Plants making coated and formed food (nuggets, patties) keep asking us for a short stainless wire belt conveyor on wheels, to carry product from one machine to the next. The fixed ones they own block cleaning, because nobody can get between the machines. One operator should be able to open a gap of at least 350 mm at the delivery end without moving either neighbour, and set the reach in steps of 60 mm or less. We'd build about 30 a year and the build cost should stay near €9,000. We're a stainless fabrication shop with two fitters, and there is no money for moulds or dies.

The neighbours' belts are 700 mm wide, so ours is too. Belt height must cover 1,020 to 1,180 mm on sloping floors, with no more than 80 N of hand force. The delivery end has to reach 500 mm past our own feet and drop product no more than 40 mm. Its height needs about 30 mm of trim of its own. Upstream we hitch to two 14 mm cross pins, 439 mm either side of the belt's middle, 110 mm in from our tail end and 90 mm above our belt, give or take 40. Keep it under 2,250 mm long in use, 1,800 mm with the gap open and 1,400 mm wide, and below 240 kg so two people can roll it. It carries up to 15 kg at a time, pieces up to 60 mm tall, at 4 to 18 m/min.

It gets hosed daily with water up to 80 °C, so anything electrical must be IP65. Crumbs should end up in something one person can pull out and tip without tools. Power is a 400 V, 16 A three-phase socket. Fingers must be kept from the drive to ISO 13857, and an emergency stop must be in reach from both sides.

# The design

**What the brief turns into**

- The belt's path must shorten by 350 mm at the delivery end while the loop keeps its length.
- The front 500 mm hangs free over the next machine. I size it for 200 N at the very tip, more than the 15 kg asked.
- With about 200 kg of machine and 20 kg of product, an even share is 540 N a leg. Sloping floors make it uneven, so I take 750 N.
- Polyethylene can outgrow steel by about 1% of its length in an 80 °C wash. That governs every long plastic part.

**Opening the gap without slackening the belt**

| Option | At the brief's limits | Verdict |
|---|---|---|
| Roll the whole conveyor back | Needs 350 mm behind it, where the upstream machine stands | Out |
| Belt stored in a hanging loop | The loop drops 350 mm; only about 180 mm lies between the return run and the crumb tray | Out |
| Sliding carriage with nose and storage roller | Both move together | Chosen |

When the carriage slides in, the top run and the return run each lose its travel. The storage roller, on the same carriage, lengthens its out-and-back loop by twice that travel. The belt pulls the nose inward and the storage roller outward, so these pulls nearly cancel and the latch mainly resists knocks. A hand-set carriage also serves the cost aim: a powered one adds a drive and controls.

The stroke is 400 mm in 50 mm notches. The operator pulls a lever and slides the carriage; two springs drop a pawl into the next notch.

**Holding up the overhang**

Two 60 x 10 stainless rails run on polyethylene guides. With 200 N at the tip, 734 mm ahead of the guides, each rail sees 100 x 734 = 73,400 N mm. Divided by 6,000 mm³ that is 12 N/mm². The 1.2 mm of play above the rails matters more: over 431 mm of engagement it lets the tip drop 1.2 x 734 / 431 = 2 mm. I accept that, because the guides need room to grow when hot.

The nose's 12 mm cross rod is weaker than the rails: 200 N in its middle gives 200 x 732 / 4 / 170 = 215 N/mm² before twist and belt pull are added, and 304 yields at about 210. Before release it must be thickened, or the tip bar's share worked out.

**A thin delivery end**

A drive at the nose would need 62 mm sprockets, which alone breaks the 40 mm drop. Free-turning 26 mm rollers give about 30 mm over the belt. The nose is hinged, and two thumb screws set its droop from 8 to 20°, which moves the tip 37 mm. For washing it swings up 110°.

**Where to drive the belt**

A tail drive would push the top run toward the nose and leave it slack. I put the drive in the return run, where it pulls the belt round the nose. Ten 25-tooth sprockets hold the belt through about half a turn.

- Speed: 112 rpm x 15/19 x 181.5 mm = 16 m/min at 50 Hz. An inverter running 9 to 62 Hz gives 3 to 20 m/min.
- Pull: the belt bears 11 spaces x 66.7 N = 730 N. The 0.37 kW gear motor's 30 N m would pull 30 x 19/15 / 0.0289 = 1,315 N and overload it. A friction hub set to 9 N m limits the pull to 395 N.

**Keeping fingers out**

A slotted guard below, a hood above and a bar behind box the sprockets in. The belt passes through slots 8 mm high, 40 mm from the teeth; ISO 13857 asks 20 mm. Wash slots are 4 mm wide. Both widths sit on the standard's steps, so tolerance can break them: they must shrink to 7 and 3.5 mm, the first by a nip bar 52 mm high with shoes 1 mm lower. Fillers beside the belt close the nips at the tail, and a shield closes the storage roller's.

The chain tensioner's 9 mm slot in the side plate ends 39 mm from the chain, where the standard asks 80. A 90 x 25 mm plate under the tensioner's nut therefore covers it. The plate reaches 45 mm either way from the bolt, and the slot never reaches further than 35 + 4.5 = 39.5 mm.

**Height on a sloping floor**

| Option | Why it loses or wins |
|---|---|
| Pinned telescopic legs | Someone must hold 750 N while the pin moves |
| One crank linked to all legs | Cannot correct a slope |
| Electric columns | Four sealed drives, against the cost aim |
| A screw and handwheel on each leg | Chosen |

The screw is Tr28 x 5, with 200 mm of travel. With friction of 0.15 in the thread and 0.1 at the thrust washer, 750 N needs about 3.4 N m, or 40 N at the 175 mm wheel's rim. Rocking onto two diagonal legs, 1,080 N each, needs 55 N.

**Materials and processes at 30 a year**

| Pieces | Material | Process and what it asks |
|---|---|---|
| Stand, side plates | Stainless 304 | Sawn tube and laser-cut plate, mostly 5 mm, TIG-welded |
| Guards, tray, cabinet | 304 sheet, mostly 1.5 mm | Laser and brake; simple folds, welded corners |
| Rods, shafts, stems | 304 bar | Sawn or turned; tapped ends double as frame ties |
| Tip rollers, roller discs, most bushes, handwheels | Acetal | Turned; no mould to pay for |
| Guides, bed strips | UHMW polyethylene | Routed from sheet; flat, with every recess on one face |
| Wear caps | UHMW polyethylene | Sawn from extruded profile |

Each long polyethylene part is fixed at one point and free to slide at the others. Steel sleeves take the screws' clamping force. Discs and rollers are pinned, since hot washing loosens a press fit.

**Bought parts**

Belt, gear motor, friction hub, chain, flanged bearings, braked castors, switchgear, stop station and plug. Stock sizes save the two fitters' time.

**Electrics, stop and hitch**

The cabinet hangs between the near legs under a sloping roof. The stop button stands on an arm over the belt's middle; the arm clears the belt by 93 mm. Two welded links with 15 x 115 mm slots take the upstream pins. A notched holder on the near side plate takes an accessory's spindle.

**Order of assembly**

1. Weld the stand, side plates, motor trough and cabinet.
2. Fit handwheels, stems and castors.
3. Fit motor, drive shaft and chain.
4. Add the lower roller, guides, nip bar and hood.
5. Slide in the carriage; add bed strips, tail roller and nose.
6. Thread the belt, then fit the sprocket guard.
7. Wire up; fit door, chain guard and tray.

**Check against the brief**

| Target | Verdict |
|---|---|
| Gap 350 mm, steps up to 60 mm | Met: 400 mm in steps of 50, if the nose overlaps the next belt by no more than 50 mm; whether one operator can work lever and handle, 1,335 mm apart, has to be tried |
| Belt 700 mm wide | Met: 700 mm |
| Height 1,020 to 1,180 mm | Met: 1,000 to 1,200 on a level floor; at either limit 20 mm a leg is left for the slope, so the floor may fall 40 mm over the 1,060 mm between the legs |
| Hand force 80 N | About 40 N worked out, 55 if it rocks; to be tested |
| Reach 500 mm past the feet | Met: about 540 mm past the coiled supply lead at the steepest droop, nearly 600 past the castors |
| Drop 40 mm | Met where the next belt lies under the tip only: 30 mm plus running clearance. Further back the return run hangs about 14 mm lower than the tip at 11° of droop, which misses 40 mm: the buyer has yet to confirm an overlap of 50 mm at most |
| Tip trim 30 mm | Met: 37 mm |
| Upstream pins | Met: slots cover 43 to 143 mm above the belt |
| Length 2,250 / 1,800 mm | Met: 2,025 / 1,625 |
| Width 1,400 mm | Met: 1,195, about 1,245 with a castor trailing outward |
| Mass 240 kg | Estimated at 180 to 206 kg; to be weighed |
| 15 kg, 60 mm tall | Height met: 93 mm clear. Load open until the nose's cross rod is settled |
| 4 to 18 m/min | Met: 3 to 20 |
| IP65 | Met at the plug, motor (IP66) and stop station (IP67); cabinet to be tested. An IP44 plug would have to be kept dry, so this is an IP66/IP67 one of the same 16 A pattern, with a sealing cap for when it hangs unplugged in the wash; plugged in, it is only as tight as the plant's socket, whose rating the buyer must tell us |
| Crumbs | Partly missed: the tray comes out by hand, but toward the tail, so the conveyor may first have to be unhitched and rolled clear of the upstream machine; crumbs from the overhang fall on the next machine. Before release the tray must be divided in three, on new runners: the middle part comes out at the far side, between drive and rear leg, and the end parts follow through its place. The catches that hold the three parts and the covers over their seams have to be worked out. A lift-off tray must catch the overhang's crumbs as far as the next belt, and come off before the carriage slides in; its room above the next machine has to be checked at every reach |
| 400 V, 16 A | Met: 1.8 A, by a five-pin 16 A plug |
| ISO 13857 at the drive | Open at the belt sprockets until the slots are narrowed; met at the chain with the tensioner's slot covered |
| Stop within reach of both sides | Met: over the belt's middle, at most about 550 mm in from the handwheels |
| €9,000 | Not costed; hand adjustment, stock parts and no tooling serve it, but the sum is due before release |

The changes to the crumb trays, the sprocket guarding's slots and the nose's cross rod are not in the model yet: it still has the undivided tray, the 8 and 4 mm slots and the 12 mm rod, and it lacks the lift-off tray under the overhang.

Trade-offs I accept:

- The sprocket guard and chain guard need a spanner.
- The friction hub's setting needs a yearly check.
- The tail roller takes up about 48 mm of belt, 19 of it left with a new belt; after that a strand comes out.
- At 8° of droop the belt hardly presses the nose down, so its weight must hold it.

design.py (build123d, millimetres) builds the pieces and their assembly, and ends with product, the parts list, where each made piece names the folder of its shop programs. Its other words: bodies: what moves as one, the first standing still; joins: how the copies of a body hold; joints: a tree, each at 0 in the pose drawn; after: joints that move first; holds_by: the pair that keeps a setting, or hand, or load; loose: taken away before the rest moves; stops: copies that meet at the end of a range; couples: gears, screws, belts and cables; springs: their two ends; order: each copy with the way it comes from, and how far; show: about six seconds of the product at work; carries: the load of its use; yearly: how many are made in a year; spec: the ratings, loads, sizes and flows of such a product; turn: leaves its place by turning; drives: what moves each axis; tools: tool points with their payload; harnesses: wires and cables with their ends, holds and runs, cut to length. Part 1 of 6:

FILE: design.py
"""Mobile stainless wire belt conveyor, 700 wide, with a hand-set retracting carriage and a hinged nose."""

import math

from build123d import *


# x runs from nose to tail, 0 at the front legs; y = 0 is the middle of the belt; side -1 carries guard and cabinet.
# Places on the side plates are (x, z).
SIDES = (-1, 1)
PLATE, SHEET, MEDIUM_SHEET, FLAT, THICK_PLATE = 5, 1.5, 3, 8, 12  # stock thicknesses
PRESS = 0.1  # interference of plastic parts on and in steel
PLAY = 0.3  # running play of plastic guides and bushes
SLIP = 0.2  # play of a pin or spigot in a cut hole
SNUG = 0.1  # play of a turned plastic part that is pushed on by hand and pinned
EDGE = 0.5  # chamfer of turned ends and mouths
CORNER = 3  # radius of cut corners that hands meet
MEDIUM_BEND = 4  # inside radius of folds in the medium sheet
REAMING = 0.2  # left in a drilled hole for the reamer

# Standard fasteners: across flats, bolt head, nut, clearance hole, pitch
THREAD = {4: (7, 2.8, 3.2, 4.5, 0.7), 5: (8, 3.5, 4.7, 5.5, 0.8), 6: (10, 4, 5.2, 6.6, 1), 8: (13, 5.3, 6.8, 9, 1.25), 10: (16, 6.4, 8.4, 11, 1.5), 14: (21, 8.8, 12.8, 15, 2)}
CLEAR = {d: row[3] for d, row in THREAD.items()}
WASHER = {5: (5.3, 10, 1), 6: (6.4, 12, 1.6), 10: (10.5, 20, 2)}  # ISO 7089: bore, outside, thickness
LARGE_WASHER = {8: (8.4, 24, 2)}  # ISO 7093
SINK = 2.24  # ISO 10642 head, in diameters
TAP_DEPTH = 20  # in the ends of rods and axles
THIN_NUT, NYLON_RING = 4, 0.3  # height of ISO 4035 M8; the collar of ISO 7040, in diameters

# Discs, rings and strips slip onto their shafts, and hot washing slackens a bush, so grooved pins keep them in place
PIN_D, CROSS_PIN_L = 3, 20  # ISO 8740
DISC_PIN_R, DISC_PIN_L = 10, 8  # from 2 off the axle to 2 under the hub's rim; punched into the tube, it frees the disc
BUSH_PIN_L, BUSH_PIN_HEAD, BUSH_PIN_AT = 4, (5.2, 1.8), 14  # ISO 8746, so far behind a bush's flange

# Each long polyethylene part is fixed at one round hole and slides in slots at its other fastenings
GROWTH, SLOT_SPARE = 0.01, 0.5  # in an 80 C wash it outgrows steel by this share of its length; what a slot has left then

# Castors and feet
CASTOR_H, WHEEL_D, WHEEL_W, WHEEL_RIM, CASTOR_TRAIL = 190, 150, 42, 96, 50
CASTOR_PLATE, CASTOR_HOLES, CASTOR_T = (110, 140), (80, 105), 4
CASTOR_RACE, CASTOR_RACE_H, CASTOR_HUB, CASTOR_AXLE = 86, 14, 56, 12
AXLE_DROP = CASTOR_H - WHEEL_D / 2
PEDAL_PIVOT, PEDAL_TOE, PEDAL_TONGUE, PEDAL_TURN = (-82, -32), (-135, -38), (-120, -30), 15
SHOE_R, SHOE_ANGLE, SHOE_BITE = 3, 128, 0.5  # where the trodden pedal's shoe presses into the tyre
CASTOR_TURNS = (56, 72, 140, 130)
FOOT_BACK, FOOT_FRONT, FOOT_W, FOOT_H, FOOT_BEND = -68, 90, 174, 50, 6.5
FOOT_TUBE_D, FOOT_TUBE_WALL, FOOT_TUBE_X, FOOT_TUBE_Z = 28, 2, 69, 31
FOOT_BUSH_SEAT, FOOT_BUSH_BORE, FOOT_BUSH_FLANGE, FOOT_BUSH_L = 24.5, 20, 33, 20
NIPPLE_D, NIPPLE_SHANK, NIPPLE_COLLAR, NIPPLE_HEAD, NIPPLE_H = 6, 3.5, (8, 2.5), 6.5, 9.5  # DIN 71412 A, driven into the top of each foot tube
FOOT_TURNS = (0, 180, 180, 180)
COLLAR_D, COLLAR_H, COLLAR_EDGE, COLLAR_RELIEF = 38, 32, 1.5, 4.5

# Legs
LEG_PITCH, LEG_Y, LEG_D, LEG_WALL = 1060, 440, 40, 2
CORNERS = [(x, side) for side in SIDES for x in (0, LEG_PITCH)]
LEG_BORE = LEG_D - 2 * LEG_WALL
LEG_BOTTOM, BUSH_FLANGE = 388, 3
LEG_SEAT, LEG_BUSH_L = 36.5, 27
YOKE_Z, YOKE_H, YOKE_W, YOKE_REACH, YOKE_BEND = 606, 70, 50, 107, 12
YOKE_TOP = YOKE_Z + YOKE_H
HANDWHEEL_D, HANDWHEEL_RIM, HANDWHEEL_CROWN, HANDWHEEL_HUB, HANDWHEEL_H = 175, 12, 6, 46, 50
HANDWHEEL_TOP = YOKE_TOP - FLAT - BUSH_FLANGE
THRUST_WASHER = (29, 38, 1)
STEM_D, STEM_LEAD, STEM_L, STEM_THREAD_L = 28, 5, 565, 260  # Tr28 x 5, ISO 2904
STEM_RELIEF, STEM_RELIEF_R = 4, 3  # floor and corner radius of the thread relief
TR_DEPTH, TR_ROOT, TR_ANGLE = 2.75, 1.8, 30  # the groove of screw and nut; it leaves 0.2 of backlash
TR_LEAD_IN = 3
STEM_CORE, NUT_CORE = STEM_D - 2 * TR_DEPTH, STEM_D - STEM_LEAD
NUT_L = 25  # below its thread the nut clears the stem's plain length
NUT_REST = 7  # turned so far from the middle of the backlash, the nut lies on the loaded flank
LEG_LOWER, LEG_RAISE = 150, 50  # belt height 1000 to 1200
STEM_SPIGOT = (24, 3)  # fillet welded above, plug welded below and dressed flush
GUIDE_SCREW_Z, GUIDE_SCREW_L, DOG = 428, 20, (6, 4)  # DIN 561 M8; so low that the keyway ends short of the thread
STEM_KEYWAY, STEM_KEYWAY_DEPTH = (LEG_LOWER + LEG_RAISE + DOG[0], DOG[0] + 0.4), 4
STEM_KEYWAY_Z = GUIDE_SCREW_Z - CASTOR_H + (LEG_RAISE - LEG_LOWER) / 2
BOSS_D, BOSS_L, BOSS_END = 16, 14, 30.5  # the seated guide screw clears stem and keyway floor by 0.5
RAIL_D, RAIL_WALL, RAIL_Z = 33.7, 2, 528
RAIL_HORN, RAIL_COPE, VENT_D = 12, 35, 3  # a rail ends so far from the leg's axis; its vent points down
TAB_BASE, TAB_HORN = 80, 8  # a tab's blunt horns end so far from the leg's axis
PILLAR_SPIGOT, PILLAR_STUD, PILLAR_RELIEF = (8, 3), 15.5, (6, 2.5)  # plug welded from inside; M8 for the guard nuts
CONDUIT_D, CONDUIT_WALL = 20, 1.5
LEG_CONDUIT_Z, LEG_CONDUIT_L, LEG_CONDUIT_TURN = 715, 230, -33
RAIL_CONDUIT_X, RAIL_CONDUIT_L, CROSS_CONDUIT_L = 155, 190, 790
CONDUIT_Z = RAIL_Z + (RAIL_D + CONDUIT_D) / 2
LEG_CONDUIT = Vector(0, -LEG_Y) + Vector((LEG_D + CONDUIT_D) / 2, 0).rotate(Axis.Z, LEG_CONDUIT_TURN)
WIRE_D, WIRE_BEND = 8, 16  # hooks and handles
HOOK_X, HOOK_Y, HOOK_L, HOOK_TIP, HOOK_ANGLE = 18, 353, 124, 62, 66

# Side plates
SIDE_Y = 385
INNER_Y = SIDE_Y - PLATE
SIDE_FRONT, SIDE_TAIL, SIDE_BOTTOM, SIDE_TOP = -40, 1278, 945, 1175
TAIL_EDGE = [(1192, SIDE_BOTTOM), (SIDE_TAIL, 1118), (SIDE_TAIL, 1152), (1170, SIDE_TOP)]
TAIL_CORNER, HANGER_CORNER = 15, 5
ROD_D, AXLE_D = 14, 16
FRONT_SUPPORT, REAR_SUPPORT = (-24, 1051), (825, 957)  # the tight return run slides over a bar, the slack one rolls over a rod
FRONT_BAR_H = 20  # its square face ends 3.5 under the belt, so that no finger is drawn in
BED_RODS, TIE_ROD = [(828, 1120), (1195, 1120)], (-26, 960)
SUPPORT_RODS = [REAR_SUPPORT, *BED_RODS]
FILLER_BOLTS = [(1175, 962), (1222, 1066)]
RING_D = 22

# Wire belt: 11 spaces, pitch 7.26, wire 1.6
BELT_W, BELT_TOP, BELT_PITCH, BELT_WIRE, SPACE = 700, 1150, 7.26, 1.6, 64
BED_Z = BELT_TOP - BELT_WIRE
SPACES = [k * SPACE for k in range(-5, 6)]
ODD_SPACES, EVEN_SPACES = SPACES[::2], SPACES[1::2]
JOINT_ROWS, EDGE_ROW = [y + SPACE / 2 for y in SPACES[:-1]], BELT_W / 2 - 5
SAG_X, SAG_Z, SAG_R, KNEE_R = -300, 1052, 2000, 20
SLACK_X, SLACK_Z, SLACK_R = 495, 935, 1500  # the slack hangs free behind the sprocket guard; there is room for 28 more of belt

# Fixed bed and rollers
STRIP_W, BED_STRIP_H, BED_FRONT, BED_END = 16, 40, 60, 1212
STRIP_LEAD_IN, STRIP_TAPER = (20, 4), 50  # for the belt above, for the carriage's rods below
ROD_PINS = [y + way * ((STRIP_W + PIN_D) / 2 + EDGE) for y in ODD_SPACES for way in SIDES]  # level, beside each ring and strip
DISC_W, DISC_EDGE, RETURN_DISC_D, TAIL_DISC_D, DISC_HUB_L = 20, 2, 76, 40, 10
HUB_PIN_AT = (DISC_W + DISC_HUB_L) / 2
HUB_PINS = [y - math.copysign(HUB_PIN_AT, y) for y in ODD_SPACES]  # the hubs face the middle
ROLLER_TUBE_D, ROLLER_TUBE_WALL, ROLLER_BUSH_L, ROLLER_BUSH_FLANGE = 25, 1.8, 25, 4.5  # ground from inch tube
ROLLER_END = 5  # from a roller's tube to the plate beside it
ROLLER_SEAT = 22  # bored in each end of a tube
TAIL_ROLLER, LOWER_ROLLER = (1255, BED_Z - TAIL_DISC_D / 2), (1180, 1012)
TAKE_UP, TAKE_UP_X = 34, 1251  # the tail roller's slot takes up 48 of belt, 1% of its length
TAKE_UP_LUG, TAKE_UP_LUG_X, TAKE_UP_SCREW_L, TAKE_UP_OFF = (12, 25, 25), 1215, 60, 15  # outside the plates, behind the link brackets
TAKE_UP_COLLAR_D, TAKE_UP_COLLAR_L = 20, 20
FILLER_FRONT, FILLER_INSET, FILLER_PLAY = 980, 2, 1  # inside the plate's edge, and round axles and bed rod
FILLER_SPACER_D = 20
STORAGE_ROLLER = (381, 1045)
ROD_BOLTS = [TIE_ROD, *SUPPORT_RODS, *FILLER_BOLTS, LOWER_ROLLER]  # M8, on each side

# Carriage
STROKE, NOTCH_PITCH = 400, 50
SLIDE_Y, SLIDE_T, SLIDE_Z, SLIDE_H, SLIDE_FRONT = 370, 10, 1076, 60, -506  # the two rails; y is their outer face
SLIDE_IN, SLIDE_TOP = SLIDE_Y - SLIDE_T, SLIDE_Z + SLIDE_H
SLIDE_END = BED_RODS[0][0] - ROD_D / 2 - STROKE
CARRIAGE_RODS = [(-351 + 240 * k, 1100) for k in range(4)]
CROSS_BAR_X, CROSS_BAR_T, CROSS_BAR_H, CROSS_BAR_Z, CROSS_BAR_PITCH = -485, 12, 40, 1112, 26
HINGE_BOLTS = [(CROSS_BAR_X, CROSS_BAR_Z + way * CROSS_BAR_PITCH / 2) for way in SIDES]
CROSS_BAR_TAP = 15
CAP_H, CAP_ROOF, CAP_EDGE, CAP_FRONT, BAR_H, BAR_END = 20, 4, 5, -440, 18, 400
BAR_FOOT, BAR_FOOT_RISE = (22, 30), 3  # it ends so far above the axis of a carriage rod
CAP_PINS, CAP_GROWTH = [(x, BED_Z - 13) for x in (-400, 340)], 10  # a cap grows by 9 at 80 C
CAP_PIN_D, CAP_PIN_HEAD, CAP_PIN_ROLL, CAP_PIN_BORE = 5, (9, 1.5), (7.5, 1), (3.5, 2)  # semi-tubular rivet 5 x 20 as set
CAP_LEAD_IN = (20, 3)  # where the belt runs on from the fixed bed
COMB_X, COMB_L, COMB_Z = [x + BAR_FOOT[0] / 2 for x, _ in CARRIAGE_RODS[1:3]], 700, (1096, 1126)
COMB_FLOOR, COMB_PLAY, COMB_FLARE = 1106, 2, 12  # of the notch round each bed strip
SLIDE_PLAY, KEEP_PLAY = 0.6, 1.2  # beside and above each rail; at 80 C guide and keep strip take 0.75 of the second
GUIDE_T, GUIDE_LIP, GUIDE_LIP_T = 18, 6, INNER_Y - SLIDE_Y - SLIDE_PLAY
LOWER_GUIDE_X, LOWER_GUIDE_Z, KEEP_L = (-10, 930), 1008, 490
GUIDE_BOLTS = [(73, 1033), *((477 + 143 * k, 1022) for k in range(4))]
GUIDE_FLANGE, GUIDE_POCKET = (20, 5), 21  # of the sleeve on each guide bolt, and the width of its recess
KEEP_X, KEEP_Z = 340, SLIDE_TOP + KEEP_PLAY
KEEP_NOTCH = (14, 27)  # round the holder's front foot
KEEP_BOLTS = [(KEEP_X + 70 * k, 1160) for k in (-3, -1, 1, 3)]
KEEP_FIXED = KEEP_BOLTS[2][0]
KEEP_NUT_D, KEEP_NUT_HEAD, KEEP_NUT_TAP = 12, (17, 3), 10
KEEP_POCKET = (24, 17.5)  # length and width of the recess that keeps a nut's hexagon from turning
CARRIAGE_STOP = (334, 1022)  # its sleeve is the guide's fixed point
SLEEVE_D = 14  # steel sleeves take the pull of screws through polyethylene
CARRIAGE_PLATE_X, CARRIAGE_PLATE_Z, CARRIAGE_PLATE_LAP = CARRIAGE_STOP[0] + THREAD[8][0] / 2, 1012, 12
RETURN_Y = SLIDE_IN - PLATE  # the three rollers run between faces so far from the middle
SHIELD_GAP, SHIELD_DROP, SHIELD_LEAN, SHIELD_LIP, SHIELD_NOTCH = 4, 34, 40, 20, (3, 21)  # it leaves under 5 to the discs and both runs
HINGE_PLATE_END, HINGE_EYE, NIB_CORNER = -455, 17, 2
HANDLE_X, HANDLE_L, HANDLE_TIP, HANDLE_ANGLE = -470, 168, 16, 45

# Carriage latch
LATCH_X, LATCH_PITCH, LATCH_Z, LATCH_OFF = 865, 98, 1133, 9
LATCH_BRACKET_W, LATCH_BRACKET_DEPTH, LATCH_BRACKET_T, LATCH_BRACKET_Z = 24, 15, 2, (-8, 27)
LEVER_W, LEVER_T, LEVER_DROP, LEVER_TAIL, LEVER_CORNERS = 14, 6, 36, 24, (6, 2)  # radii at its foot and its tail
LATCH_ROD_D, LATCH_ROD_L = 6, LATCH_PITCH + LATCH_BRACKET_W + 4
PAWL_R, PAWL_ANGLE, NOTCH_W, NOTCH_DEPTH = 39, 40, 6, 16
PAWL_SLOT, PAWL_SLOT_W = (LATCH_Z - PAWL_R, LATCH_Z - LATCH_OFF / math.tan(math.radians(PAWL_ANGLE))), PLATE + 2 * SLIP
LATCH_LIFT, PAWL_HEEL = 20, 9  # lifted to its stop, the pawl is 2.7 clear of the index bar and still in its slot
PAWL_LAND, PAWL_BEVEL, PAWL_BEVEL_L = 2, 20, 18  # bevelled on both faces, its tip finds a notch from 2 to either side
SPRING_D, SPRING_WIRE, SPRING_COILS, SPRING_FREE = 7, 0.7, 7, 19  # 5 N shut and 12 N open; the two ask 5 to 10 N at a lever's foot
SPRING_Z, SPRING_SEAT, SPRING_POCKET = 15, 7.5, 2.5  # above the rod; a hole in the bracket and a pocket in the lever seat each spring
SPRING_L = LATCH_OFF + LATCH_ROD_D / 2 + SPRING_POCKET
INDEX_X, INDEX_Z, INDEX_H = (378, 876), 1083, 24
INDEX_BOLTS = [(390, 1095), (410, 1095)]

# Nose: u runs from the tip shaft up the slope, v square to it
NOSE_PIVOT = (-548, 1105)  # nearer the top run than the return run, so that the belt's pull holds the nose down at every setting
TIP, NOSE_SLOPE, NOSE_LIFT = (-729, 1080), 11, 110  # swung up for washing, it lies past centre
NOSE = Pos(TIP[0], 0, TIP[1]) * Rot(0, -NOSE_SLOPE, 0)
TIP_ROLLER_D, TIP_ROLLER_W, TIP_ROLLER_EDGE, TIP_SHAFT_D = 26, 16, 4, 8
TIP_ROLLERS = [67 * k for k in range(-5, 6)]
END_ROLLER_Y, END_ROLLER_W, END_ROLLER_DOME, END_ROLLER_GRIP = TIP_ROLLERS[-1] - TIP_ROLLER_W / 2, 20, 6, 12
TIP_SHAFT_L, TIP_ROLLER_BORE = 2 * (END_ROLLER_Y + END_ROLLER_GRIP), TIP_SHAFT_D + SNUG
TIP_BAR, TIP_BAR_U = (25, 660, 10), 24
NOSE_ROD_D, NOSE_ROD_U, BRIDGE_ROD_U = 10, (TIP_BAR_U + TIP_BAR[0], 212), (224, 288)
NOSE_ROD_POINT = (6, 2.5)  # lifts the strands onto a rod whose end stands proud
NOSE_RODS = [62 * k for k in range(-5, 6, 2)]
NOSE_ROD_V = (TIP_ROLLER_D - NOSE_ROD_D) / 2
CROSS_BAR_BEVEL = Plane(Pos(-CROSS_BAR_X, 0, -CROSS_BAR_Z) * NOSE * Pos(sum(BRIDGE_ROD_U) / 2, 0, NOSE_ROD_V - NOSE_ROD_D / 2))
LUG_H, LUG_GAP = 20, 2
LUGS = [y - math.copysign((TIP_ROLLER_W + PLATE) / 2 + LUG_GAP, y) for y in TIP_ROLLERS if y]
TIP_BUSH_D, TIP_BUSH_FLANGE_D = 12, 15
PIVOT_BUSH_D, PIVOT_BUSH_FLANGE_D, THIN_FLANGE = 16, 22, 1  # ISO 3547
NOSE_BAR_D, NOSE_BAR_U = 12, 202
NOSE_BAR_AT = (NOSE * Pos(NOSE_BAR_U, 0, NOSE_ROD_V - (NOSE_ROD_D + NOSE_BAR_D) / 2)).position
NOSE_BAR = (NOSE_BAR_AT.X, NOSE_BAR_AT.Z)
CHEEK_R, CHEEK_LOBE, CHEEK_TAIL, CHEEK_THROAT, CHEEK_Y = 20, 11, 10, 5, SLIDE_Y - THIN_FLANGE - PLAY
REST_D, REST_L, REST_X, REST_Z = 20, 33, -521, 1090
REST_Y = SLIDE_Y + PLATE + REST_D / 2
THUMB_D, THUMB_H, THUMB_SCREW_L = 30, 6, 25  # DIN 653 M8; it sets the droop from 8 to 20 degrees, 2.7 a turn
STOP_BLOCK, THUMB_LEFT = (16, 27, 10), 1.4  # the head seats after so much, at 8 degrees
STOP_BLOCK_Z = REST_Z - THUMB_SCREW_L + THUMB_LEFT + STOP_BLOCK[2] / 2
LIFT_STOP_D, LIFT_STOP_L, LIFT_STOP_DROP = 8, 12, 22  # plumb under the pivot; it swings round the hinge plate's eye to its nib
LIFT_STOP = (NOSE_PIVOT[0], NOSE_PIVOT[1] - LIFT_STOP_DROP)

# Belt drive
DRIVE, SHAFT_D, SHAFT_KEY, SHAFT_KEYWAY, HUB_KEYWAY = (205, 977), 25, (8, 7), 4, 3.3  # DIN 6885
SHAFT_ENDS, BELT_KEY_L, CHAIN_KEY_L, SHAFT_HOLE = (-455, 425), 696, 25, 64
SHAFT_FIT = 0.02  # ground so far under the hubs' bores
TEETH, SPROCKET_W, TOOTH_RISE, TOOTH_ROOT, TOOTH_FLANK, JOINT_GAP = 25, 14, 2, 1.6, 20, 4
PITCH_R = TEETH * BELT_PITCH / 2 / math.pi
ROOT_R = PITCH_R - BELT_WIRE / 2
SPROCKET_OFF = BELT_WIRE + JOINT_GAP + SPROCKET_W / 2  # from a row of joints
SPROCKETS = [y + way * (SPACE / 2 - SPROCKET_OFF) for y in ODD_SPACES for way in SIDES][1:-1]
PLAIN_DISCS = [way * (EDGE_ROW - SPROCKET_OFF) for way in SIDES]
KEY_TOP = SHAFT_D / 2 - SHAFT_KEYWAY + SHAFT_KEY[1]
BEARING_L, BEARING_W, BEARING_BOLTS, BEARING_HOLE, BEARING_FLANGE, BEARING_HUB = 130, 68, 99, 16, 14, 27  # UCFL205
BEARING_RING_D, BEARING_RING_Z = 33.7, (1.7, 35.8)
END_CAP_D, END_CAP_H, END_CAP_SEAT, END_CAP_WALL = 56, 24, 4, 0.8
GRUB_L = 5
GRUB_SCREWS = [Rot(0, 0, turn) * Pos(SHAFT_D / 2 + GRUB_L, 0, BEARING_RING_Z[1] - 5) * Rot(0, 90, 0) for turn in (-60, 60)]
CHAIN_PITCH, CHAIN_LINKS, CHAIN_ROLLER, CHAIN_INNER, CHAIN_OUTER, CHAIN_PIN, CHAIN_W, CHAIN_H = 12.7, 60, 8.51, 7.75, 11.3, 4.45, 17, 11.81  # ISO 606 08B-1
CHAIN_Y, CHAIN_WHEEL_T, CHAIN_WHEEL_L = 426, 7.2, 28
CHAIN_KEY_Y = CHAIN_Y + (CHAIN_WHEEL_L - CHAIN_WHEEL_T) / 2
DRIVE_TEETH, DRIVE_HUB, MOTOR_TEETH, MOTOR_HUB = 19, 60, 15, 45
SLIP_HUB_SEAT, SLIP_HUB_RING, SLIP_HUB_SPRING, SLIP_HUB_NUT = 35, 5, 3, (41, 8)
SLIP_TORQUE, GEAR_TORQUE = 9, 30  # N m: the hub's setting, which is 400 N of belt pull, and the gear motor's own at 50 Hz and 112 rpm
FREE_LINKS = CHAIN_LINKS - (DRIVE_TEETH + MOTOR_TEETH) / 2
CHAIN_CENTRES = CHAIN_PITCH / 4 * (FREE_LINKS + math.sqrt(FREE_LINKS**2 - 2 * ((DRIVE_TEETH - MOTOR_TEETH) / math.pi) ** 2))
DRIVE_R, MOTOR_R = (CHAIN_PITCH / 2 / math.sin(math.pi / n) for n in (DRIVE_TEETH, MOTOR_TEETH))
CHAIN_LEAN = math.degrees(math.asin((DRIVE_R - MOTOR_R) / CHAIN_CENTRES))
CHAIN_RUN = CHAIN_CENTRES * math.cos(math.radians(CHAIN_LEAN)) / CHAIN_PITCH  # pitches in one straight run
TENSIONER_D, TENSIONER_L, TENSIONER_Z, TENSIONER_TRAVEL = 40, 50, 785, 35  # the motor pulls the front run down, so the rear run is the slack one
SLOT_COVER = (2 * (TENSIONER_TRAVEL + 10), 25)  # laps the tensioner's slot by 5 or more at every setting
TENSIONER_X = DRIVE[0] + (DRIVE_R + CHAIN_H / 2 + TENSIONER_D / 2) / math.cos(math.radians(CHAIN_LEAN)) - (DRIVE[1] - TENSIONER_Z) * math.tan(math.radians(CHAIN_LEAN))
MOTOR_H, MOTOR_FEET, MOTOR_FIRST_FOOT, MOTOR_FOOT_T, MOTOR_FOOT_W = 75, 110, 25, 12, 135
MOTOR_SHAFT_D, MOTOR_SHAFT_L, MOTOR_KEY, MOTOR_KEY_TOP = 20, 40, 6, 12.5
GEAR_CASE_L, GEAR_CASE_R, MOTOR_D, MOTOR_L, MOTOR_HOLE = 150, 59, 139, 215, 96
TERMINAL_BOX, TERMINAL_BOX_WALL, TERMINAL_BOARD = (56, 80, 90), 4, (16, 44, 16)
TERMINAL_BOX_AT = Pos(0.44 * MOTOR_D + TERMINAL_BOX[0] / 2, 0, -GEAR_CASE_L - 75)
BOX_MOUTH, BOX_LID_T, BOX_SCREWS, BOX_TAP = TERMINAL_BOX_AT * Pos(TERMINAL_BOX[0] / 2, 0) * Rot(0, 90, 0), 4, (78, 68), 10
MOTOR_GLAND = TERMINAL_BOX_AT * Pos(8, 0, TERMINAL_BOX[2] / 2)
MOTOR_Y, MOTOR_Z = 390, DRIVE[1] - CHAIN_CENTRES
PAD = (150, 30, 10)
MOTOR_FOOT_Y = [-MOTOR_Y + MOTOR_FIRST_FOOT + k * MOTOR_FEET for k in range(2)]

# Guard, hood and bar box the belt sprockets in. The belt enters and leaves on shoes, by rigid slots 8 high and 40 from the teeth
NIP_X, NIP_L, NIP_H, NIP_END_GAP, NIP_LIP, NIP_SLOT = 213, 146, 66, 4, 20, (100, 4)
NIP_FLOOR, NIP_ROOF, NIP_END = DRIVE[1] - NIP_H / 2, DRIVE[1] + NIP_H / 2, NIP_X + NIP_L / 2
NIP_TAB, NIP_BOLT_PITCH, NIP_BOLT_RISE, NIP_HOLE = (104, 28), 80, 17, 7
NIP_BOLTS, HOOD_BOLTS = ([(NIP_X + way * NIP_BOLT_PITCH / 2, z) for way in SIDES] for z in (NIP_FLOOR - NIP_BOLT_RISE, NIP_ROOF + NIP_BOLT_RISE))
HOOD_Y, HOOD_SLEEVE_D = INNER_Y - GUIDE_T - PLAY, 12
NIP_BAR_T, NIP_BAR_H = 10, 50
NIP_BAR_X = NIP_END - NIP_BAR_T / 2
NIP_BAR_BOLTS = [(NIP_BAR_X, DRIVE[1] + way * CROSS_BAR_PITCH / 2) for way in SIDES]

# Belt shoes carry the strands, between their joints, over the nip bar, the front bar and the guard's floor
BELT_SHOE_RISE, BELT_SHOE_CROWN, BELT_SHOE_EDGE = 3.5, 40, 2  # the crown's radius is over the belt's least in a reverse bend
BELT_SHOE_LEG, BELT_SHOE_BOLT, BELT_SHOE_RELIEF = (12, 20), 11, 5
SHOE_EDGES = [(NIP_END, DRIVE[1] + NIP_BAR_H / 2), (FRONT_SUPPORT[0] - CROSS_BAR_T / 2, FRONT_SUPPORT[1] + FRONT_BAR_H / 2), (NIP_END, NIP_FLOOR)]

# Motor trough, chain guard and drip tray
TROUGH_W, TROUGH_RIM, TROUGH_WALL, TROUGH_STEP, HANGER_SHOULDER = 250, 28, 90, (165, 205), 818
TROUGH_Z = MOTOR_Z - MOTOR_H - PAD[2] - MEDIUM_SHEET
TROUGH_DRAINS, DRAIN_D = (0, 300), 20
GUARD_W, GUARD_H, GUARD_DEPTH, GUARD_Z, GUARD_NUTS = 200, 450, 95, 870, (160, 410)
PILLARS = [(DRIVE[0] + a * GUARD_NUTS[0] / 2, GUARD_Z + b * GUARD_NUTS[1] / 2) for a in SIDES for b in SIDES]
TRAY_L, TRAY_W, TRAY_H, TRAY_X, TRAY_Z = 1300, 744, 45, 628, 824
RUNNER_Y, CLEAT_Y = 330, 319
TRAY_CATCH, TRAY_STOP, TRAY_PLAY = (50, 8), (30, 20), 1  # length and depth of the cleats before and behind the rear rod
TRAY_LIFT = 0.5  # degrees about its front edge, which free the catches
TRAY_GUIDE, TRAY_GUIDE_ANGLE = (60, 40), 40
TRAY_GUIDE_MITRE = PLATE * math.tan(math.radians(TRAY_GUIDE_ANGLE))

# Accessory holder and coupling links
HOLDER_X, HOLDER_W, HOLDER_Y, HOLDER_DEPTH, HOLDER_H, HOLDER_WEB = 602, 240, -337, 55, 184, 96
HOLDER_NOTCH, HOLDER_NOTCH_DEPTH, HOLDER_NOTCH_AT, HOLDER_FOOT, HOLDER_STEP = 14, 28, 37, 23, 12
HOLDER_HEEL = 18  # each foot is welded so far down the inside of the side plate
LINK_X, LINK_Z, LINK_W, LINK_L, LINK_SLOT = 1168, 1115, 34, 195, (15, 115)
LINK_BOX, LINK_BOX_WALL, LINK_BOX_R = 50, 3, 6

# Emergency stop
POST_W, POST_Z, POST_Y, POST_CORNERS = 45, 995, -LEG_Y - (LEG_D + THICK_PLATE) / 2, (12, 8)  # radii below and above
ARM, ARM_TOP, STATION_PLATE = 20, 1263, 66
STATION_Z = ARM_TOP + PLATE
STATION, STATION_Y, STATION_H, STATION_SPLIT, STATION_ARCH, STATION_WALL, STATION_SCREWS = 80, -25, 66, 20, 40, 3, 50
STATION_GLAND_Z, KNOCK_OUT, BUTTON_D, BUTTON_H, BUTTON_GAP, BUTTON_TRAVEL = 22, 21, 44, 42, 7, 5
EYE_D, EYE_BORE, EYE_L = 18, 10, 8
ARM_EYES, POST_EYES = (-150, -268, -386), (1203, 1048)

# Control cabinet
CABINET_X, CABINET_W, CABINET_DEPTH, CABINET_Z = 525, 230, 165, 398
CABINET_BACK = -LEG_Y - 17
CABINET_FRONT = CABINET_BACK - CABINET_DEPTH
CABINET = Pos(CABINET_X, CABINET_BACK, CABINET_Z)  # the middle of its lower back edge
CABINET_H, ROOF_SLOPE, ROOF_REACH, ROOF_LIP, ROOF_TAIL, ROOF_OVER = 492, 25, 202, 25, 28, 3
DOOR_W, DOOR_H, DOOR_DEPTH, DOOR_Z = 210, 326, 19, 578
GASKET_T, GASKET_W, GASKET_SQUEEZE = 10, 10, 3  # soft foam, which the door squeezes with about 250 N
DOOR_LAND = 14  # the door's flat flange; the gasket lies under its middle
OPENING = (DOOR_W - 2 * DOOR_LAND, DOOR_H - 2 * DOOR_LAND)
DOOR_FACE = CABINET_FRONT - GASKET_T + GASKET_SQUEEZE - DOOR_DEPTH
DOOR_HINGE_OFF, DOOR_HINGE_OUT, DOOR_HINGE_PITCH, DOOR_HINGE_D, DOOR_HINGE_L, DOOR_OPEN = 7, 12, 220, 10, 20, 120
DOOR_HINGE = (CABINET_X + DOOR_W / 2 + DOOR_HINGE_OFF, CABINET_FRONT - DOOR_HINGE_OUT)
DOOR_PIN_D, DOOR_DOG = 5, (28, 60)  # where the dog begins and its width, in degrees
LOCK_X, LOCK_D, LOCK_BEZEL = 458, 22, 28
LOCK_FLATS = 20  # they key the body in the door
LOCK_CAM, LOCK_CAM_W, LOCK_CAM_T, LOCK_RAMP, LOCK_SQUARE, LOCK_TURN, LOCK_NIB = 35, 18, 4, (7, 3.2), 7, 90, 30
LOCK_GRIP = CABINET_FRONT + SHEET - DOOR_FACE
SADDLE_PITCH, SADDLE_H, SADDLE_TOE, SADDLE_CROWN = 140, 180, 10, (28, 20)
GLANDS = [(20, -62, -118), (20, -50, -72), (16, 55, -80)]  # thread, x and y in the floor: supply, motor, stop
GLAND = {16: (20, 24, 7), 20: (24, 27, 11)}  # across flats, height, bore as tightened
SEAL_T, SEAL_SQUEEZED = 1.5, 1.2  # sealing washers under glands, buttons and lock
CONTROLS = [(-53, 398), (-96, 398), (-48, 348), (-82, 348), (-116, 348)]  # isolator, speed, reset, start, stop: y and z on a plate facing the tail
WINDOW = [(-135, 324), (-28, 324), (-28, 424), (-90, 424), (-135, 403)]  # in the wall under that plate
WINDOW_STUDS, WINDOW_STUD_L, WINDOW_RIM, WINDOW_CORNER, WINDOW_GASKET_T = [(-145, 314), (-18, 314), (-18, 434), (-145, 410)], 12, 22, 10, 4
CONTROL_D, CONTROL_HOLE, CONTROL_NOTCH, CONTROL_BARREL, BLOCK_DEPTH = 22, 22.3, (3.2, 24.1), 14, 30  # IEC 60947-5-1, with the key notch
PANEL, PANEL_SCREWS, PANEL_OFF, SPACER_D = (178, 290), (156, 270), 8, 12  # mounting plate
PANEL_Y = CABINET_BACK - SHEET - PANEL_OFF - PLATE
PANEL_FACE = Pos(CABINET_X, PANEL_Y, DOOR_Z) * Rot(90, 0, 0)  # places in the cabinet are (u, v, w): to the right, up and toward the door
WALL_U, FRAME_W, DOOR_INSIDE_W = CABINET_W / 2 - SHEET, PANEL_Y - CABINET_FRONT - SHEET, PANEL_Y - DOOR_FACE - SHEET
INVERTER, INVERTER_FEET, INVERTER_HOLES, INVERTER_AT = (60, 131, 130), 155, (44, 143), (-58, 50)
DIN_RAILS, DIN_RAIL_L, DIN_RAIL_SCREWS = [(32, 60), (32, -90)], 110, 75  # EN 60715, 35 x 7.5
BREAKER, SUPPLY_UNIT, RELAY = (53.4, 85, 68, 45, 44), (22.5, 90, 100, 60, 80), (22.5, 100, 115, 80, 95)  # width, height, depth, nose, shoulder
TERMINAL, END_STOP, TERMINAL_MOUTH = (5.2, 47.7, 42, 33.4, 31.5), (5.2, 45, 28, 25, 15), 23
DEVICE_ROW = BREAKER[0] + SUPPLY_UNIT[0] + RELAY[0]
BREAKER_AT, SUPPLY_AT, RELAY_AT = ((DIN_RAILS[0][0] + u / 2, DIN_RAILS[0][1]) for u in (BREAKER[0] - DEVICE_ROW, BREAKER[0] - RELAY[0], DEVICE_ROW - RELAY[0]))
TERMINAL_ROWS = {7: ["bond", "PE", "L1", "L2", "L3", "N"], 70: ["S11", "S12", "S21", "S22"]}  # by the middle of each row
TERMINALS = {net: (u + (k - (len(row) - 1) / 2) * TERMINAL[0], DIN_RAILS[1][1]) for u, row in TERMINAL_ROWS.items() for k, net in enumerate(row)}
RAIL_ROWS = [(*DIN_RAILS[0], DEVICE_ROW), *((u, DIN_RAILS[1][1], len(row) * TERMINAL[0]) for u, row in TERMINAL_ROWS.items())]
DUCT_AT, DUCT_W, DUCT_H, DUCT_WALL, DUCT_SLOT, DUCT_PITCH, DUCT_BEAD = (32, -30), 25, 40, 1.5, 8, 20, 0.5
PANEL_TAPS = [*((INVERTER_AT[0] + a * INVERTER_HOLES[0] / 2, INVERTER_AT[1] + b * INVERTER_HOLES[1] / 2) for a in SIDES for b in SIDES),
              *((u + way * DIN_RAIL_SCREWS / 2, v) for u, v in DIN_RAILS + [DUCT_AT] for way in SIDES)]  # M4
TIE_MOUNT, WALL_TIES, FRAME_TIES = (19, 19, 5), [(15, 20), (90, 20)], [(-25, 175), (10, 175)]  # v and w on the wall, u and v over the opening
STUD_L, STUD_FLANGE, LUG_T, TOOTHED_WASHER = 16, (7.5, 1), 0.8, {4: (4.3, 8, 0.5), 6: (6.4, 11, 0.7)}  # ISO 13918 PT M6, DIN 6798
WALL_STUDS, DOOR_STUD = [(-125, 25), (-40, 110)], (60, -40)
CONTROL_PLATE_X = CABINET_W / 2 + STUD_FLANGE[1] + WASHER[6][2]  # it seats on a washer at each stud, with its gasket squeezed by a third

# Leads and plug; the plug is IEC 60309, 16 A, five pins, 6 h
POWER_CABLE_D, STOP_CABLE_D = 11, 7
PLUG_SHROUD, PLUG_SHROUD_L, PLUG_PIN_CIRCLE, PLUG_PIN, PLUG_EARTH_PIN = 56.1, 37, 26.5, 5, 7
PLUG_D, PLUG_FRONT_L, PLUG_GRIP_L, PLUG_NECK, PLUG_ENTRY = 66, 112, 50, 32, 25
PLUG_WALL, PLUG_INSERT, PLUG_TERMINAL = 3.2, 15, (9, 12)
PLUG_RING = (78, 16)  # diameter and length of the bayonet ring
PLUG = Pos(-80, 91, 626) * Rot(-22, -6, 0)  # where the lead enters it
PLUG_PINS = [Rot(0, 0, -72 * k) * Pos(PLUG_PIN_CIRCLE / 2, 0, PLUG_SHROUD_L - PLUG_GRIP_L - PLUG_FRONT_L) for k in range(1, 6)]  # L1, L2, L3, N, earth: clockwise, seen from the lead
HANK_BAND, HANK_D, HANK_BAND_W, HANK_TURNS = Pos(-72, 120, 661) * Rot(-90, 0, 0), 47, 6, 4

LOW, HIGH = (Align.CENTER, Align.CENTER, Align.MIN), (Align.CENTER, Align.CENTER, Align.MAX)
ALONG_X, FLIP = Rot(0, 90, 0), Rot(180, 0, 0)


# Places

def outward(side, x, y, z):
    """A place on that side, at y from the middle, whose z axis points away from the belt."""
    return Pos(x, side * y, z) * Rot(-side * 90, 0, 0)


def inward(side, x, y, z):
    return Pos(x, side * y, z) * Rot(side * 90, 0, 0)


def across(at, y=0):
    """A place on a cross shaft: z along it toward the guard, y up."""
    return Pos(at[0], y, at[1]) * Rot(90, 0, 0)


def radial(x, z):
    """A place on a round piece whose z axis points away from the piece's."""
    return Pos(x, 0, z) * Rot(0, math.copysign(90, x), 0)


def on_leg(corner, z):
    """A place on a leg's axis whose y axis points inboard."""
    x, side = corner
    return Pos(x, side * LEG_Y, z) * Rot(0, 0, 90 + side * 90)


def side_view(x=0, z=0):
    """A sketch plane in the machine's x and z, for a piece whose origin lies at (x, z)."""
    return Plane((-x, 0, -z), (1, 0, 0), (0, -1, 0))


# Outlines

def spans(wheels):
    """The straight runs of a band round wheels (centre, radius), anticlockwise; a negative radius is a reverse bend."""
    runs = []
    for (a, ra), (b, rb) in zip(wheels, wheels[1:] + wheels[:1]):
        gap = Vector(b) - Vector(a)
        normal = gap.normalized().rotate(Axis.Z, -90 + math.degrees(math.asin((ra - rb) / gap.length)))
        runs.append((Vector(a) + normal * ra, Vector(b) + normal * rb))
    return runs


def band(wheels, grow=0):
    """The lines and arcs of that band in turn."""
    runs = spans([(centre, radius + grow) for centre, radius in wheels])
    return [edge for (a, b), (c, _) in zip(runs, runs[1:] + runs[:1]) for edge in (Edge.make_line(a, b), Edge.make_tangent_arc(b, b - a, c))]


def wrapped(wheels, grow=0):
    return Face(Wire(band(wheels, grow)))


def channel(width, height, t, bend):
    """Section of a folded U that stands on y = 0, by its outside sizes."""
    with BuildSketch() as section:
        RectangleRounded(width, 3 * height, bend + t, align=(Align.CENTER, Align.MIN))
        with Locations((0, t)):
            RectangleRounded(width - 2 * t, 3 * height, bend, align=(Align.CENTER, Align.MIN), mode=Mode.SUBTRACT)
        Rectangle(width + 2, height, align=(Align.CENTER, Align.MIN), mode=Mode.INTERSECT)
    return section.sketch


def folded_angle(width, height):
    """Section of sheet folded square, with its heel at the origin."""
    with BuildSketch() as section:
        with Locations((width, 0)):
            add(channel(2 * width, height, SHEET, SHEET))
        Rectangle(width, height, align=Align.MIN, mode=Mode.INTERSECT)
    return section.sketch


def pan(length, width, depth):
    """Sheet folded up on four sides; the walls meet edge to edge for the corner welds."""
    corner, seam = 2 * SHEET, 0.2
    with BuildPart() as part:
        for plane, span, run in ((Plane.XZ, length, width), (Plane.YZ, width, length)):
            with BuildSketch(plane):
                add(channel(span, depth, SHEET, SHEET))
            extrude(amount=run / 2 - corner, both=True)
            with BuildSketch(plane):
                with Locations(*[(way * (span - SHEET) / 2, corner) for way in SIDES]):
                    Rectangle(SHEET, depth - corner, align=(Align.CENTER, Align.MIN))
            extrude(amount=run / 2 - SHEET - seam, both=True)
    return part.part


def ring(outer, bore, length, align=Align.CENTER, mouth=0, edge=0):
    """mouth and edge are the chamfers inside and outside."""
    with BuildPart() as part:
        Cylinder(outer / 2, length, align=align)
        if edge:
            chamfer(part.edges().filter_by(GeomType.CIRCLE), edge)
        Hole(bore / 2)
        if mouth:
            chamfer(mouths(part), mouth)
    return part.part


def mouths(part):
    """The two edges of a ring's bore."""
    return part.edges().filter_by(lambda edge: edge.is_closed).group_by(SortBy.RADIUS)[0]


def tap_drill(d):
    return math.ceil(10 * (d - THREAD[d][4]) - 0.01) / 10


def drilled_depth(d, depth):
    return depth + 4 * THREAD[d][4]


def blind_thread(d, depth):
    """The room of a countersunk tapped hole below z = 0."""
    with BuildPart() as part:
        Cylinder(d / 2, depth, align=HIGH)
        Cylinder(tap_drill(d) / 2, drilled_depth(d, depth), align=HIGH)
        Cone(d / 2, d / 2 + EDGE, EDGE, align=HIGH)
    return part.part


def rod(d, length, edge=EDGE):
    with BuildPart() as part:
        Cylinder(d / 2, length)
        if edge:
            chamfer(part.edges().filter_by(GeomType.CIRCLE), edge)
    return part.part


def tapped_rod(d, length, thread):
    with BuildPart() as part:
        add(rod(d, length))
        with Locations(Pos(0, 0, length / 2), FLIP * Pos(0, 0, length / 2)):
            add(blind_thread(thread, TAP_DEPTH), mode=Mode.SUBTRACT)
    return part.part


def cross_drilled(body, *places):
    """A round piece with pin holes right through along y, at these places on its axis."""
    with BuildPart() as part:
        add(body)
        with Locations(*[across((0, z)) for z in places]):
            Hole(PIN_D / 2)
    return part.part


def side_drilled(body, radius, *places):
    """A hollow piece with pin holes through one wall, along x from that radius."""
    with BuildPart() as part:
        add(body)
        with Locations(*[radial(radius, z) for z in places]):
            Hole(PIN_D / 2, abs(radius))
    return part.part


def tapped_bar(t, height, half, d, count=2):
    """A flat bar on edge along y, with so many tapped holes in each end."""
    with BuildPart() as part:
        Box(t, 2 * half, height)
        with Locations(*[outward(side, 0, half, 0) for side in SIDES]), GridLocations(0, CROSS_BAR_PITCH, 1, count):
            add(blind_thread(d, CROSS_BAR_TAP), mode=Mode.SUBTRACT)
    return part.part


def shoe_drilled(bar, height):
    """A bar along y, tapped M5 for a row of belt shoes."""
    with BuildPart() as part:
        add(bar)
        with Locations(*[Pos(0, y, height / 2 - BELT_SHOE_BOLT) * ALONG_X for y in ODD_SPACES]):
            Hole(2.5)
    return part.part


def growth_room(x, fixed):
    """How much longer than its sleeve or rod the slot at x is, in a polyethylene part that is fixed at that place."""
    return 0 if x == fixed else 2 * math.ceil(GROWTH * abs(x - fixed) + SLOT_SPARE)


def growth_slots(places, fixed, width, length=None):
    """Slots along x round things of that width and length; a round thing at the fixed place has a round hole."""
    with BuildSketch() as slots:
        for x, z in places:
            overall = (length or width) + growth_room(x, fixed)
            with Locations((x, z)):
                SlotOverall(overall, width) if overall > width else Circle(width / 2)
    return slots.sketch


def bent_rod(straight, angle, tip):
    """Wire that rises along z and bends toward +x."""
    with BuildPart() as part:
        with BuildLine(Plane.XZ):
            Line((0, 0), (0, straight))
            bow = CenterArc((WIRE_BEND, straight), WIRE_BEND, 180, -angle)
            PolarLine(bow @ 1, tip, 90 - angle)
        with BuildSketch():
            Circle(WIRE_D / 2)
        sweep()
        chamfer(part.faces().filter_by(GeomType.PLANE).edges(), 2 * EDGE)
    return part.part


def flanged_bush(seat, bore, length, flange_d, flange, mouth=0):
    """The flange lies above z = 0, the body with its lead-in below."""
    with BuildPart() as part:
        Cylinder(seat / 2, length, align=HIGH)
        chamfer(part.edges().sort_by(Axis.Z)[0], 0.8 if seat - bore > 4 else 0.3)
        Cylinder(flange_d / 2, flange, align=LOW)
        Hole(bore / 2)
        if mouth:
            chamfer(mouths(part), mouth)
    return part.part


def bush_seat(d, depth):
    """The room of a bored seat below z = 0, with its lead-in."""
    with BuildPart() as part:
        Cylinder(d / 2, depth + 1, align=HIGH)
        Cone(d / 2, d / 2 + EDGE, 2 * EDGE, align=HIGH)
    return part.part


def notched_tube(centres):
    """A rail along x, notched at both ends for legs that stand so far apart."""
    with BuildPart() as part:
        with BuildSketch(Plane.YZ):
            Circle(RAIL_D / 2)
            Circle(RAIL_D / 2 - RAIL_WALL, mode=Mode.SUBTRACT)
        extrude(amount=centres / 2 - RAIL_HORN, both=True)
        with GridLocations(centres, 0, 2, 1):
            Hole(LEG_D / 2)
        Cylinder(VENT_D / 2, RAIL_D, align=HIGH, mode=Mode.SUBTRACT)
    return part.part


def hexagon(flats, height):
    with BuildPart() as part:
        Cylinder(0.58 * flats, height, align=LOW)
        chamfer(part.edges().sort_by(Axis.Z)[-1], 0.06 * flats)
        with BuildSketch():
            RegularPolygon(flats / 2, 6, major_radius=False)
        extrude(amount=height, mode=Mode.INTERSECT)
    return part.part


# Standard fasteners

def make_hex_bolt(d, length):
    with BuildPart() as part:
        add(hexagon(*THREAD[d][:2]))
        Cylinder(d / 2, length, align=HIGH)
    return part.part


def make_socket_screw(d, length, head="cap"):
    """head: cap (ISO 4762), sunk (ISO 10642) or none (ISO 4026)."""
    with BuildPart() as part:
        Cylinder(d / 2, length, align=HIGH)
        if head == "cap":
            Cylinder(THREAD[d][0] / 2, d, align=LOW)
        if head == "sunk":
            Cone(d / 2, SINK * d / 2, (SINK - 1) * d / 2, align=HIGH)
        with BuildSketch(Plane.XY.offset(d if head == "cap" else 0)):
            RegularPolygon(d * {"cap": 0.38, "sunk": 0.32, "none": 0.25}[head], 6, major_radius=False)
        extrude(amount=-0.4 * d, mode=Mode.SUBTRACT)
    return part.part


def make_nut(d, flats=None, height=None):
    with BuildPart() as part:
        add(hexagon(flats or THREAD[d][0], height or THREAD[d][2]))
        Hole(d / 2)
    return part.part


def make_locking_nut(d):
    flats, _, height, _, _ = THREAD[d]
    with BuildPart() as part:
        add(hexagon(flats, height))
        with Locations((0, 0, height)):
            Cone(0.47 * flats, 0.4 * flats, NYLON_RING * d, align=LOW)
        Hole(d / 2)
    return part.part


def make_grooved_pin(d, length):
    return rod(d + PRESS / 2, length, d / 10)


def make_bush_pin():
    with BuildPart() as part:
        Cylinder(BUSH_PIN_HEAD[0] / 2, BUSH_PIN_HEAD[1], align=LOW)
        fillet(part.edges().sort_by(Axis.Z)[-1], 1.2)
        Cylinder((PIN_D + PRESS / 2) / 2, BUSH_PIN_L, align=HIGH)
    return part.part

def make_cap_pin():
    """A rivet whose hollow end is rolled over a washer; the origin is under its head."""
    grip = STRIP_W + WASHER[CAP_PIN_D][2]
    with BuildPart() as part:
        Cylinder(CAP_PIN_HEAD[0] / 2, CAP_PIN_HEAD[1], align=LOW)
        fillet(part.edges().sort_by(Axis.Z)[-1], 0.8 * CAP_PIN_HEAD[1])
        Cylinder(CAP_PIN_D / 2, grip, align=HIGH)
        with Locations((0, 0, -grip - CAP_PIN_ROLL[1])):
            Cylinder(CAP_PIN_ROLL[0] / 2, CAP_PIN_ROLL[1], align=LOW)
            Cylinder(CAP_PIN_BORE[0] / 2, CAP_PIN_BORE[1], align=LOW, mode=Mode.SUBTRACT)
        fillet(part.edges().group_by(Axis.Z)[0], 0.8 * CAP_PIN_ROLL[1])
    return part.part


def make_washer(bore, outside, t):
    return ring(outside, bore, t, LOW)


def make_guide_screw():
    with BuildPart() as part:
        add(hexagon(10, 6))
        Cylinder(4, GUIDE_SCREW_L - DOG[1], align=HIGH)
        Cylinder(DOG[0] / 2, GUIDE_SCREW_L, align=HIGH)
    return part.part


def make_dome_nut(d):
    with BuildPart() as part:
        Cylinder(0.77 * d, 2 * d, align=LOW)
        fillet(part.edges().sort_by(Axis.Z)[-1], 0.72 * d)
        add(hexagon(THREAD[d][0], 0.8 * d))
        Cylinder(d / 2, 1.2 * d, align=LOW, mode=Mode.SUBTRACT)
    return part.part


# Stand

def make_lower_leg():
    with BuildPart() as part:
        add(side_drilled(ring(LEG_D, LEG_BORE, YOKE_Z - LEG_BOTTOM, LOW), LEG_D / 2, BUSH_PIN_AT))
        add(FLIP * bush_seat(LEG_SEAT, LEG_BUSH_L), mode=Mode.SUBTRACT)
        with Locations(outward(1, 0, 0, GUIDE_SCREW_Z - LEG_BOTTOM)):  # seat of the guide boss
            Cylinder(BOSS_D / 2, LEG_D, align=LOW, mode=Mode.SUBTRACT)
    return part.part


def make_upper_leg():
    return ring(LEG_D, LEG_BORE, SIDE_TOP - PLATE - YOKE_TOP, LOW)


def make_yoke():
    """Joins the two tubes of a leg round the handwheel; it opens outboard."""
    with BuildPart() as part:
        with BuildSketch(Plane((0, YOKE_REACH, YOKE_H / 2), (0, 0, 1), (1, 0, 0))):
            add(channel(YOKE_H, YOKE_REACH + YOKE_W, FLAT, YOKE_BEND))
        extrude(amount=YOKE_W, both=True)
        with BuildSketch():
            Circle(YOKE_W / 2)
            Rectangle(YOKE_W, 2 * YOKE_REACH, align=(Align.CENTER, Align.MIN))
        extrude(amount=YOKE_H, mode=Mode.INTERSECT)
        Hole(LEG_BORE / 2)
    return part.part


def make_guide_boss():
    return ring(BOSS_D, 8, BOSS_L, HIGH, edge=EDGE)  # tapped M8 after welding


def make_side_rail():
    return notched_tube(LEG_PITCH)


def make_cross_rail():
    """Its horns at -y are coped for the side rails."""
    with BuildPart() as part:
        add(notched_tube(2 * LEG_Y))
        with Locations(*[outward(-1, side * LEG_Y, 0, 0) for side in SIDES]):
            Cylinder(RAIL_COPE / 2, LEG_D, align=LOW, mode=Mode.SUBTRACT)
    return part.part


def leg_tab(mode):
    with BuildPart() as part:
        with BuildSketch():
            Polygon((-LEG_D / 2, 0), (LEG_D / 2, 0), (TAB_BASE / 2, LEG_Y - SIDE_Y), (-TAB_BASE / 2, LEG_Y - SIDE_Y), align=None)
            Circle(LEG_D / 2, mode=mode)
            if mode == Mode.SUBTRACT:
                Rectangle(TAB_BASE, 2 * TAB_HORN, mode=mode)
        extrude(amount=PLATE)
    return part.part


def make_leg_cap():
    return leg_tab(Mode.ADD)


def make_leg_tab():
    return leg_tab(Mode.SUBTRACT)


def side_plate(side):
    """The plate with the hanger that carries the motor trough; the origin is at its lower edge, by the front leg."""
    x = DRIVE[0]
    hanger = [(GUARD_W / 2, SIDE_BOTTOM), (GUARD_W / 2, HANGER_SHOULDER), (TROUGH_W / 2, HANGER_SHOULDER), (TROUGH_W / 2, TROUGH_Z - PLATE)]
    with BuildPart() as part:
        with BuildSketch(side_view(0, SIDE_BOTTOM)) as outline:
            Polygon((SIDE_FRONT, SIDE_TOP), (SIDE_FRONT, SIDE_BOTTOM), *[(x - w, z) for w, z in hanger], *[(x + w, z) for w, z in hanger[::-1]], *TAIL_EDGE, align=None)
            fillet(outline.vertices().group_by(Axis.X)[-1], TAIL_CORNER)
            fillet(outline.vertices().group_by(Axis.Y)[0], HANGER_CORNER)
            with Locations(*ROD_BOLTS, *GUIDE_BOLTS, CARRIAGE_STOP):
                Circle(CLEAR[8] / 2, mode=Mode.SUBTRACT)
            with Locations((TAKE_UP_X, TAIL_ROLLER[1])):
                SlotCenterToCenter(TAKE_UP, CLEAR[8], mode=Mode.SUBTRACT)
            with Locations(DRIVE):  # the shaft goes in with its sprockets on
                Circle(SHAFT_HOLE / 2, mode=Mode.SUBTRACT)
                with GridLocations(BEARING_BOLTS, 0, 2, 1):
                    Circle(CLEAR[14] / 2, mode=Mode.SUBTRACT)
            with Locations(*HOOD_BOLTS, FRONT_SUPPORT):
                Circle(NIP_HOLE / 2, mode=Mode.SUBTRACT)
            with Locations(*NIP_BAR_BOLTS):
                Circle(CLEAR[5] / 2, mode=Mode.SUBTRACT)
            with Locations(*NIP_BOLTS):
                Circle(3, mode=Mode.SUBTRACT)  # tapped M6
            if side < 0:  # guard pillars, gear motor, chain tensioner and pawl
                with Locations(*PILLARS):
                    Circle((PILLAR_SPIGOT[0] + SLIP) / 2, mode=Mode.SUBTRACT)
                with Locations((x, MOTOR_Z)):
                    Circle(MOTOR_HOLE / 2, mode=Mode.SUBTRACT)
                with Locations((TENSIONER_X - TENSIONER_TRAVEL / 2, TENSIONER_Z)):
                    SlotCenterToCenter(TENSIONER_TRAVEL, CLEAR[8], mode=Mode.SUBTRACT)
                with Locations((LATCH_X, PAWL_SLOT[0])):
                    Rectangle(PAWL_SLOT_W, PAWL_SLOT[1] - PAWL_SLOT[0], align=(Align.CENTER, Align.MIN), mode=Mode.SUBTRACT)
        extrude(amount=PLATE / 2, both=True)
        with Locations(*[outward(side, bolt_x, PLATE / 2, z - SIDE_BOTTOM) for bolt_x, z in KEEP_BOLTS]):
            CounterSinkHole(CLEAR[6] / 2, SINK * 3, counter_sink_angle=90)
    return part.part


def make_near_side_plate():
    return side_plate(-1)


def make_far_side_plate():
    return side_plate(1)
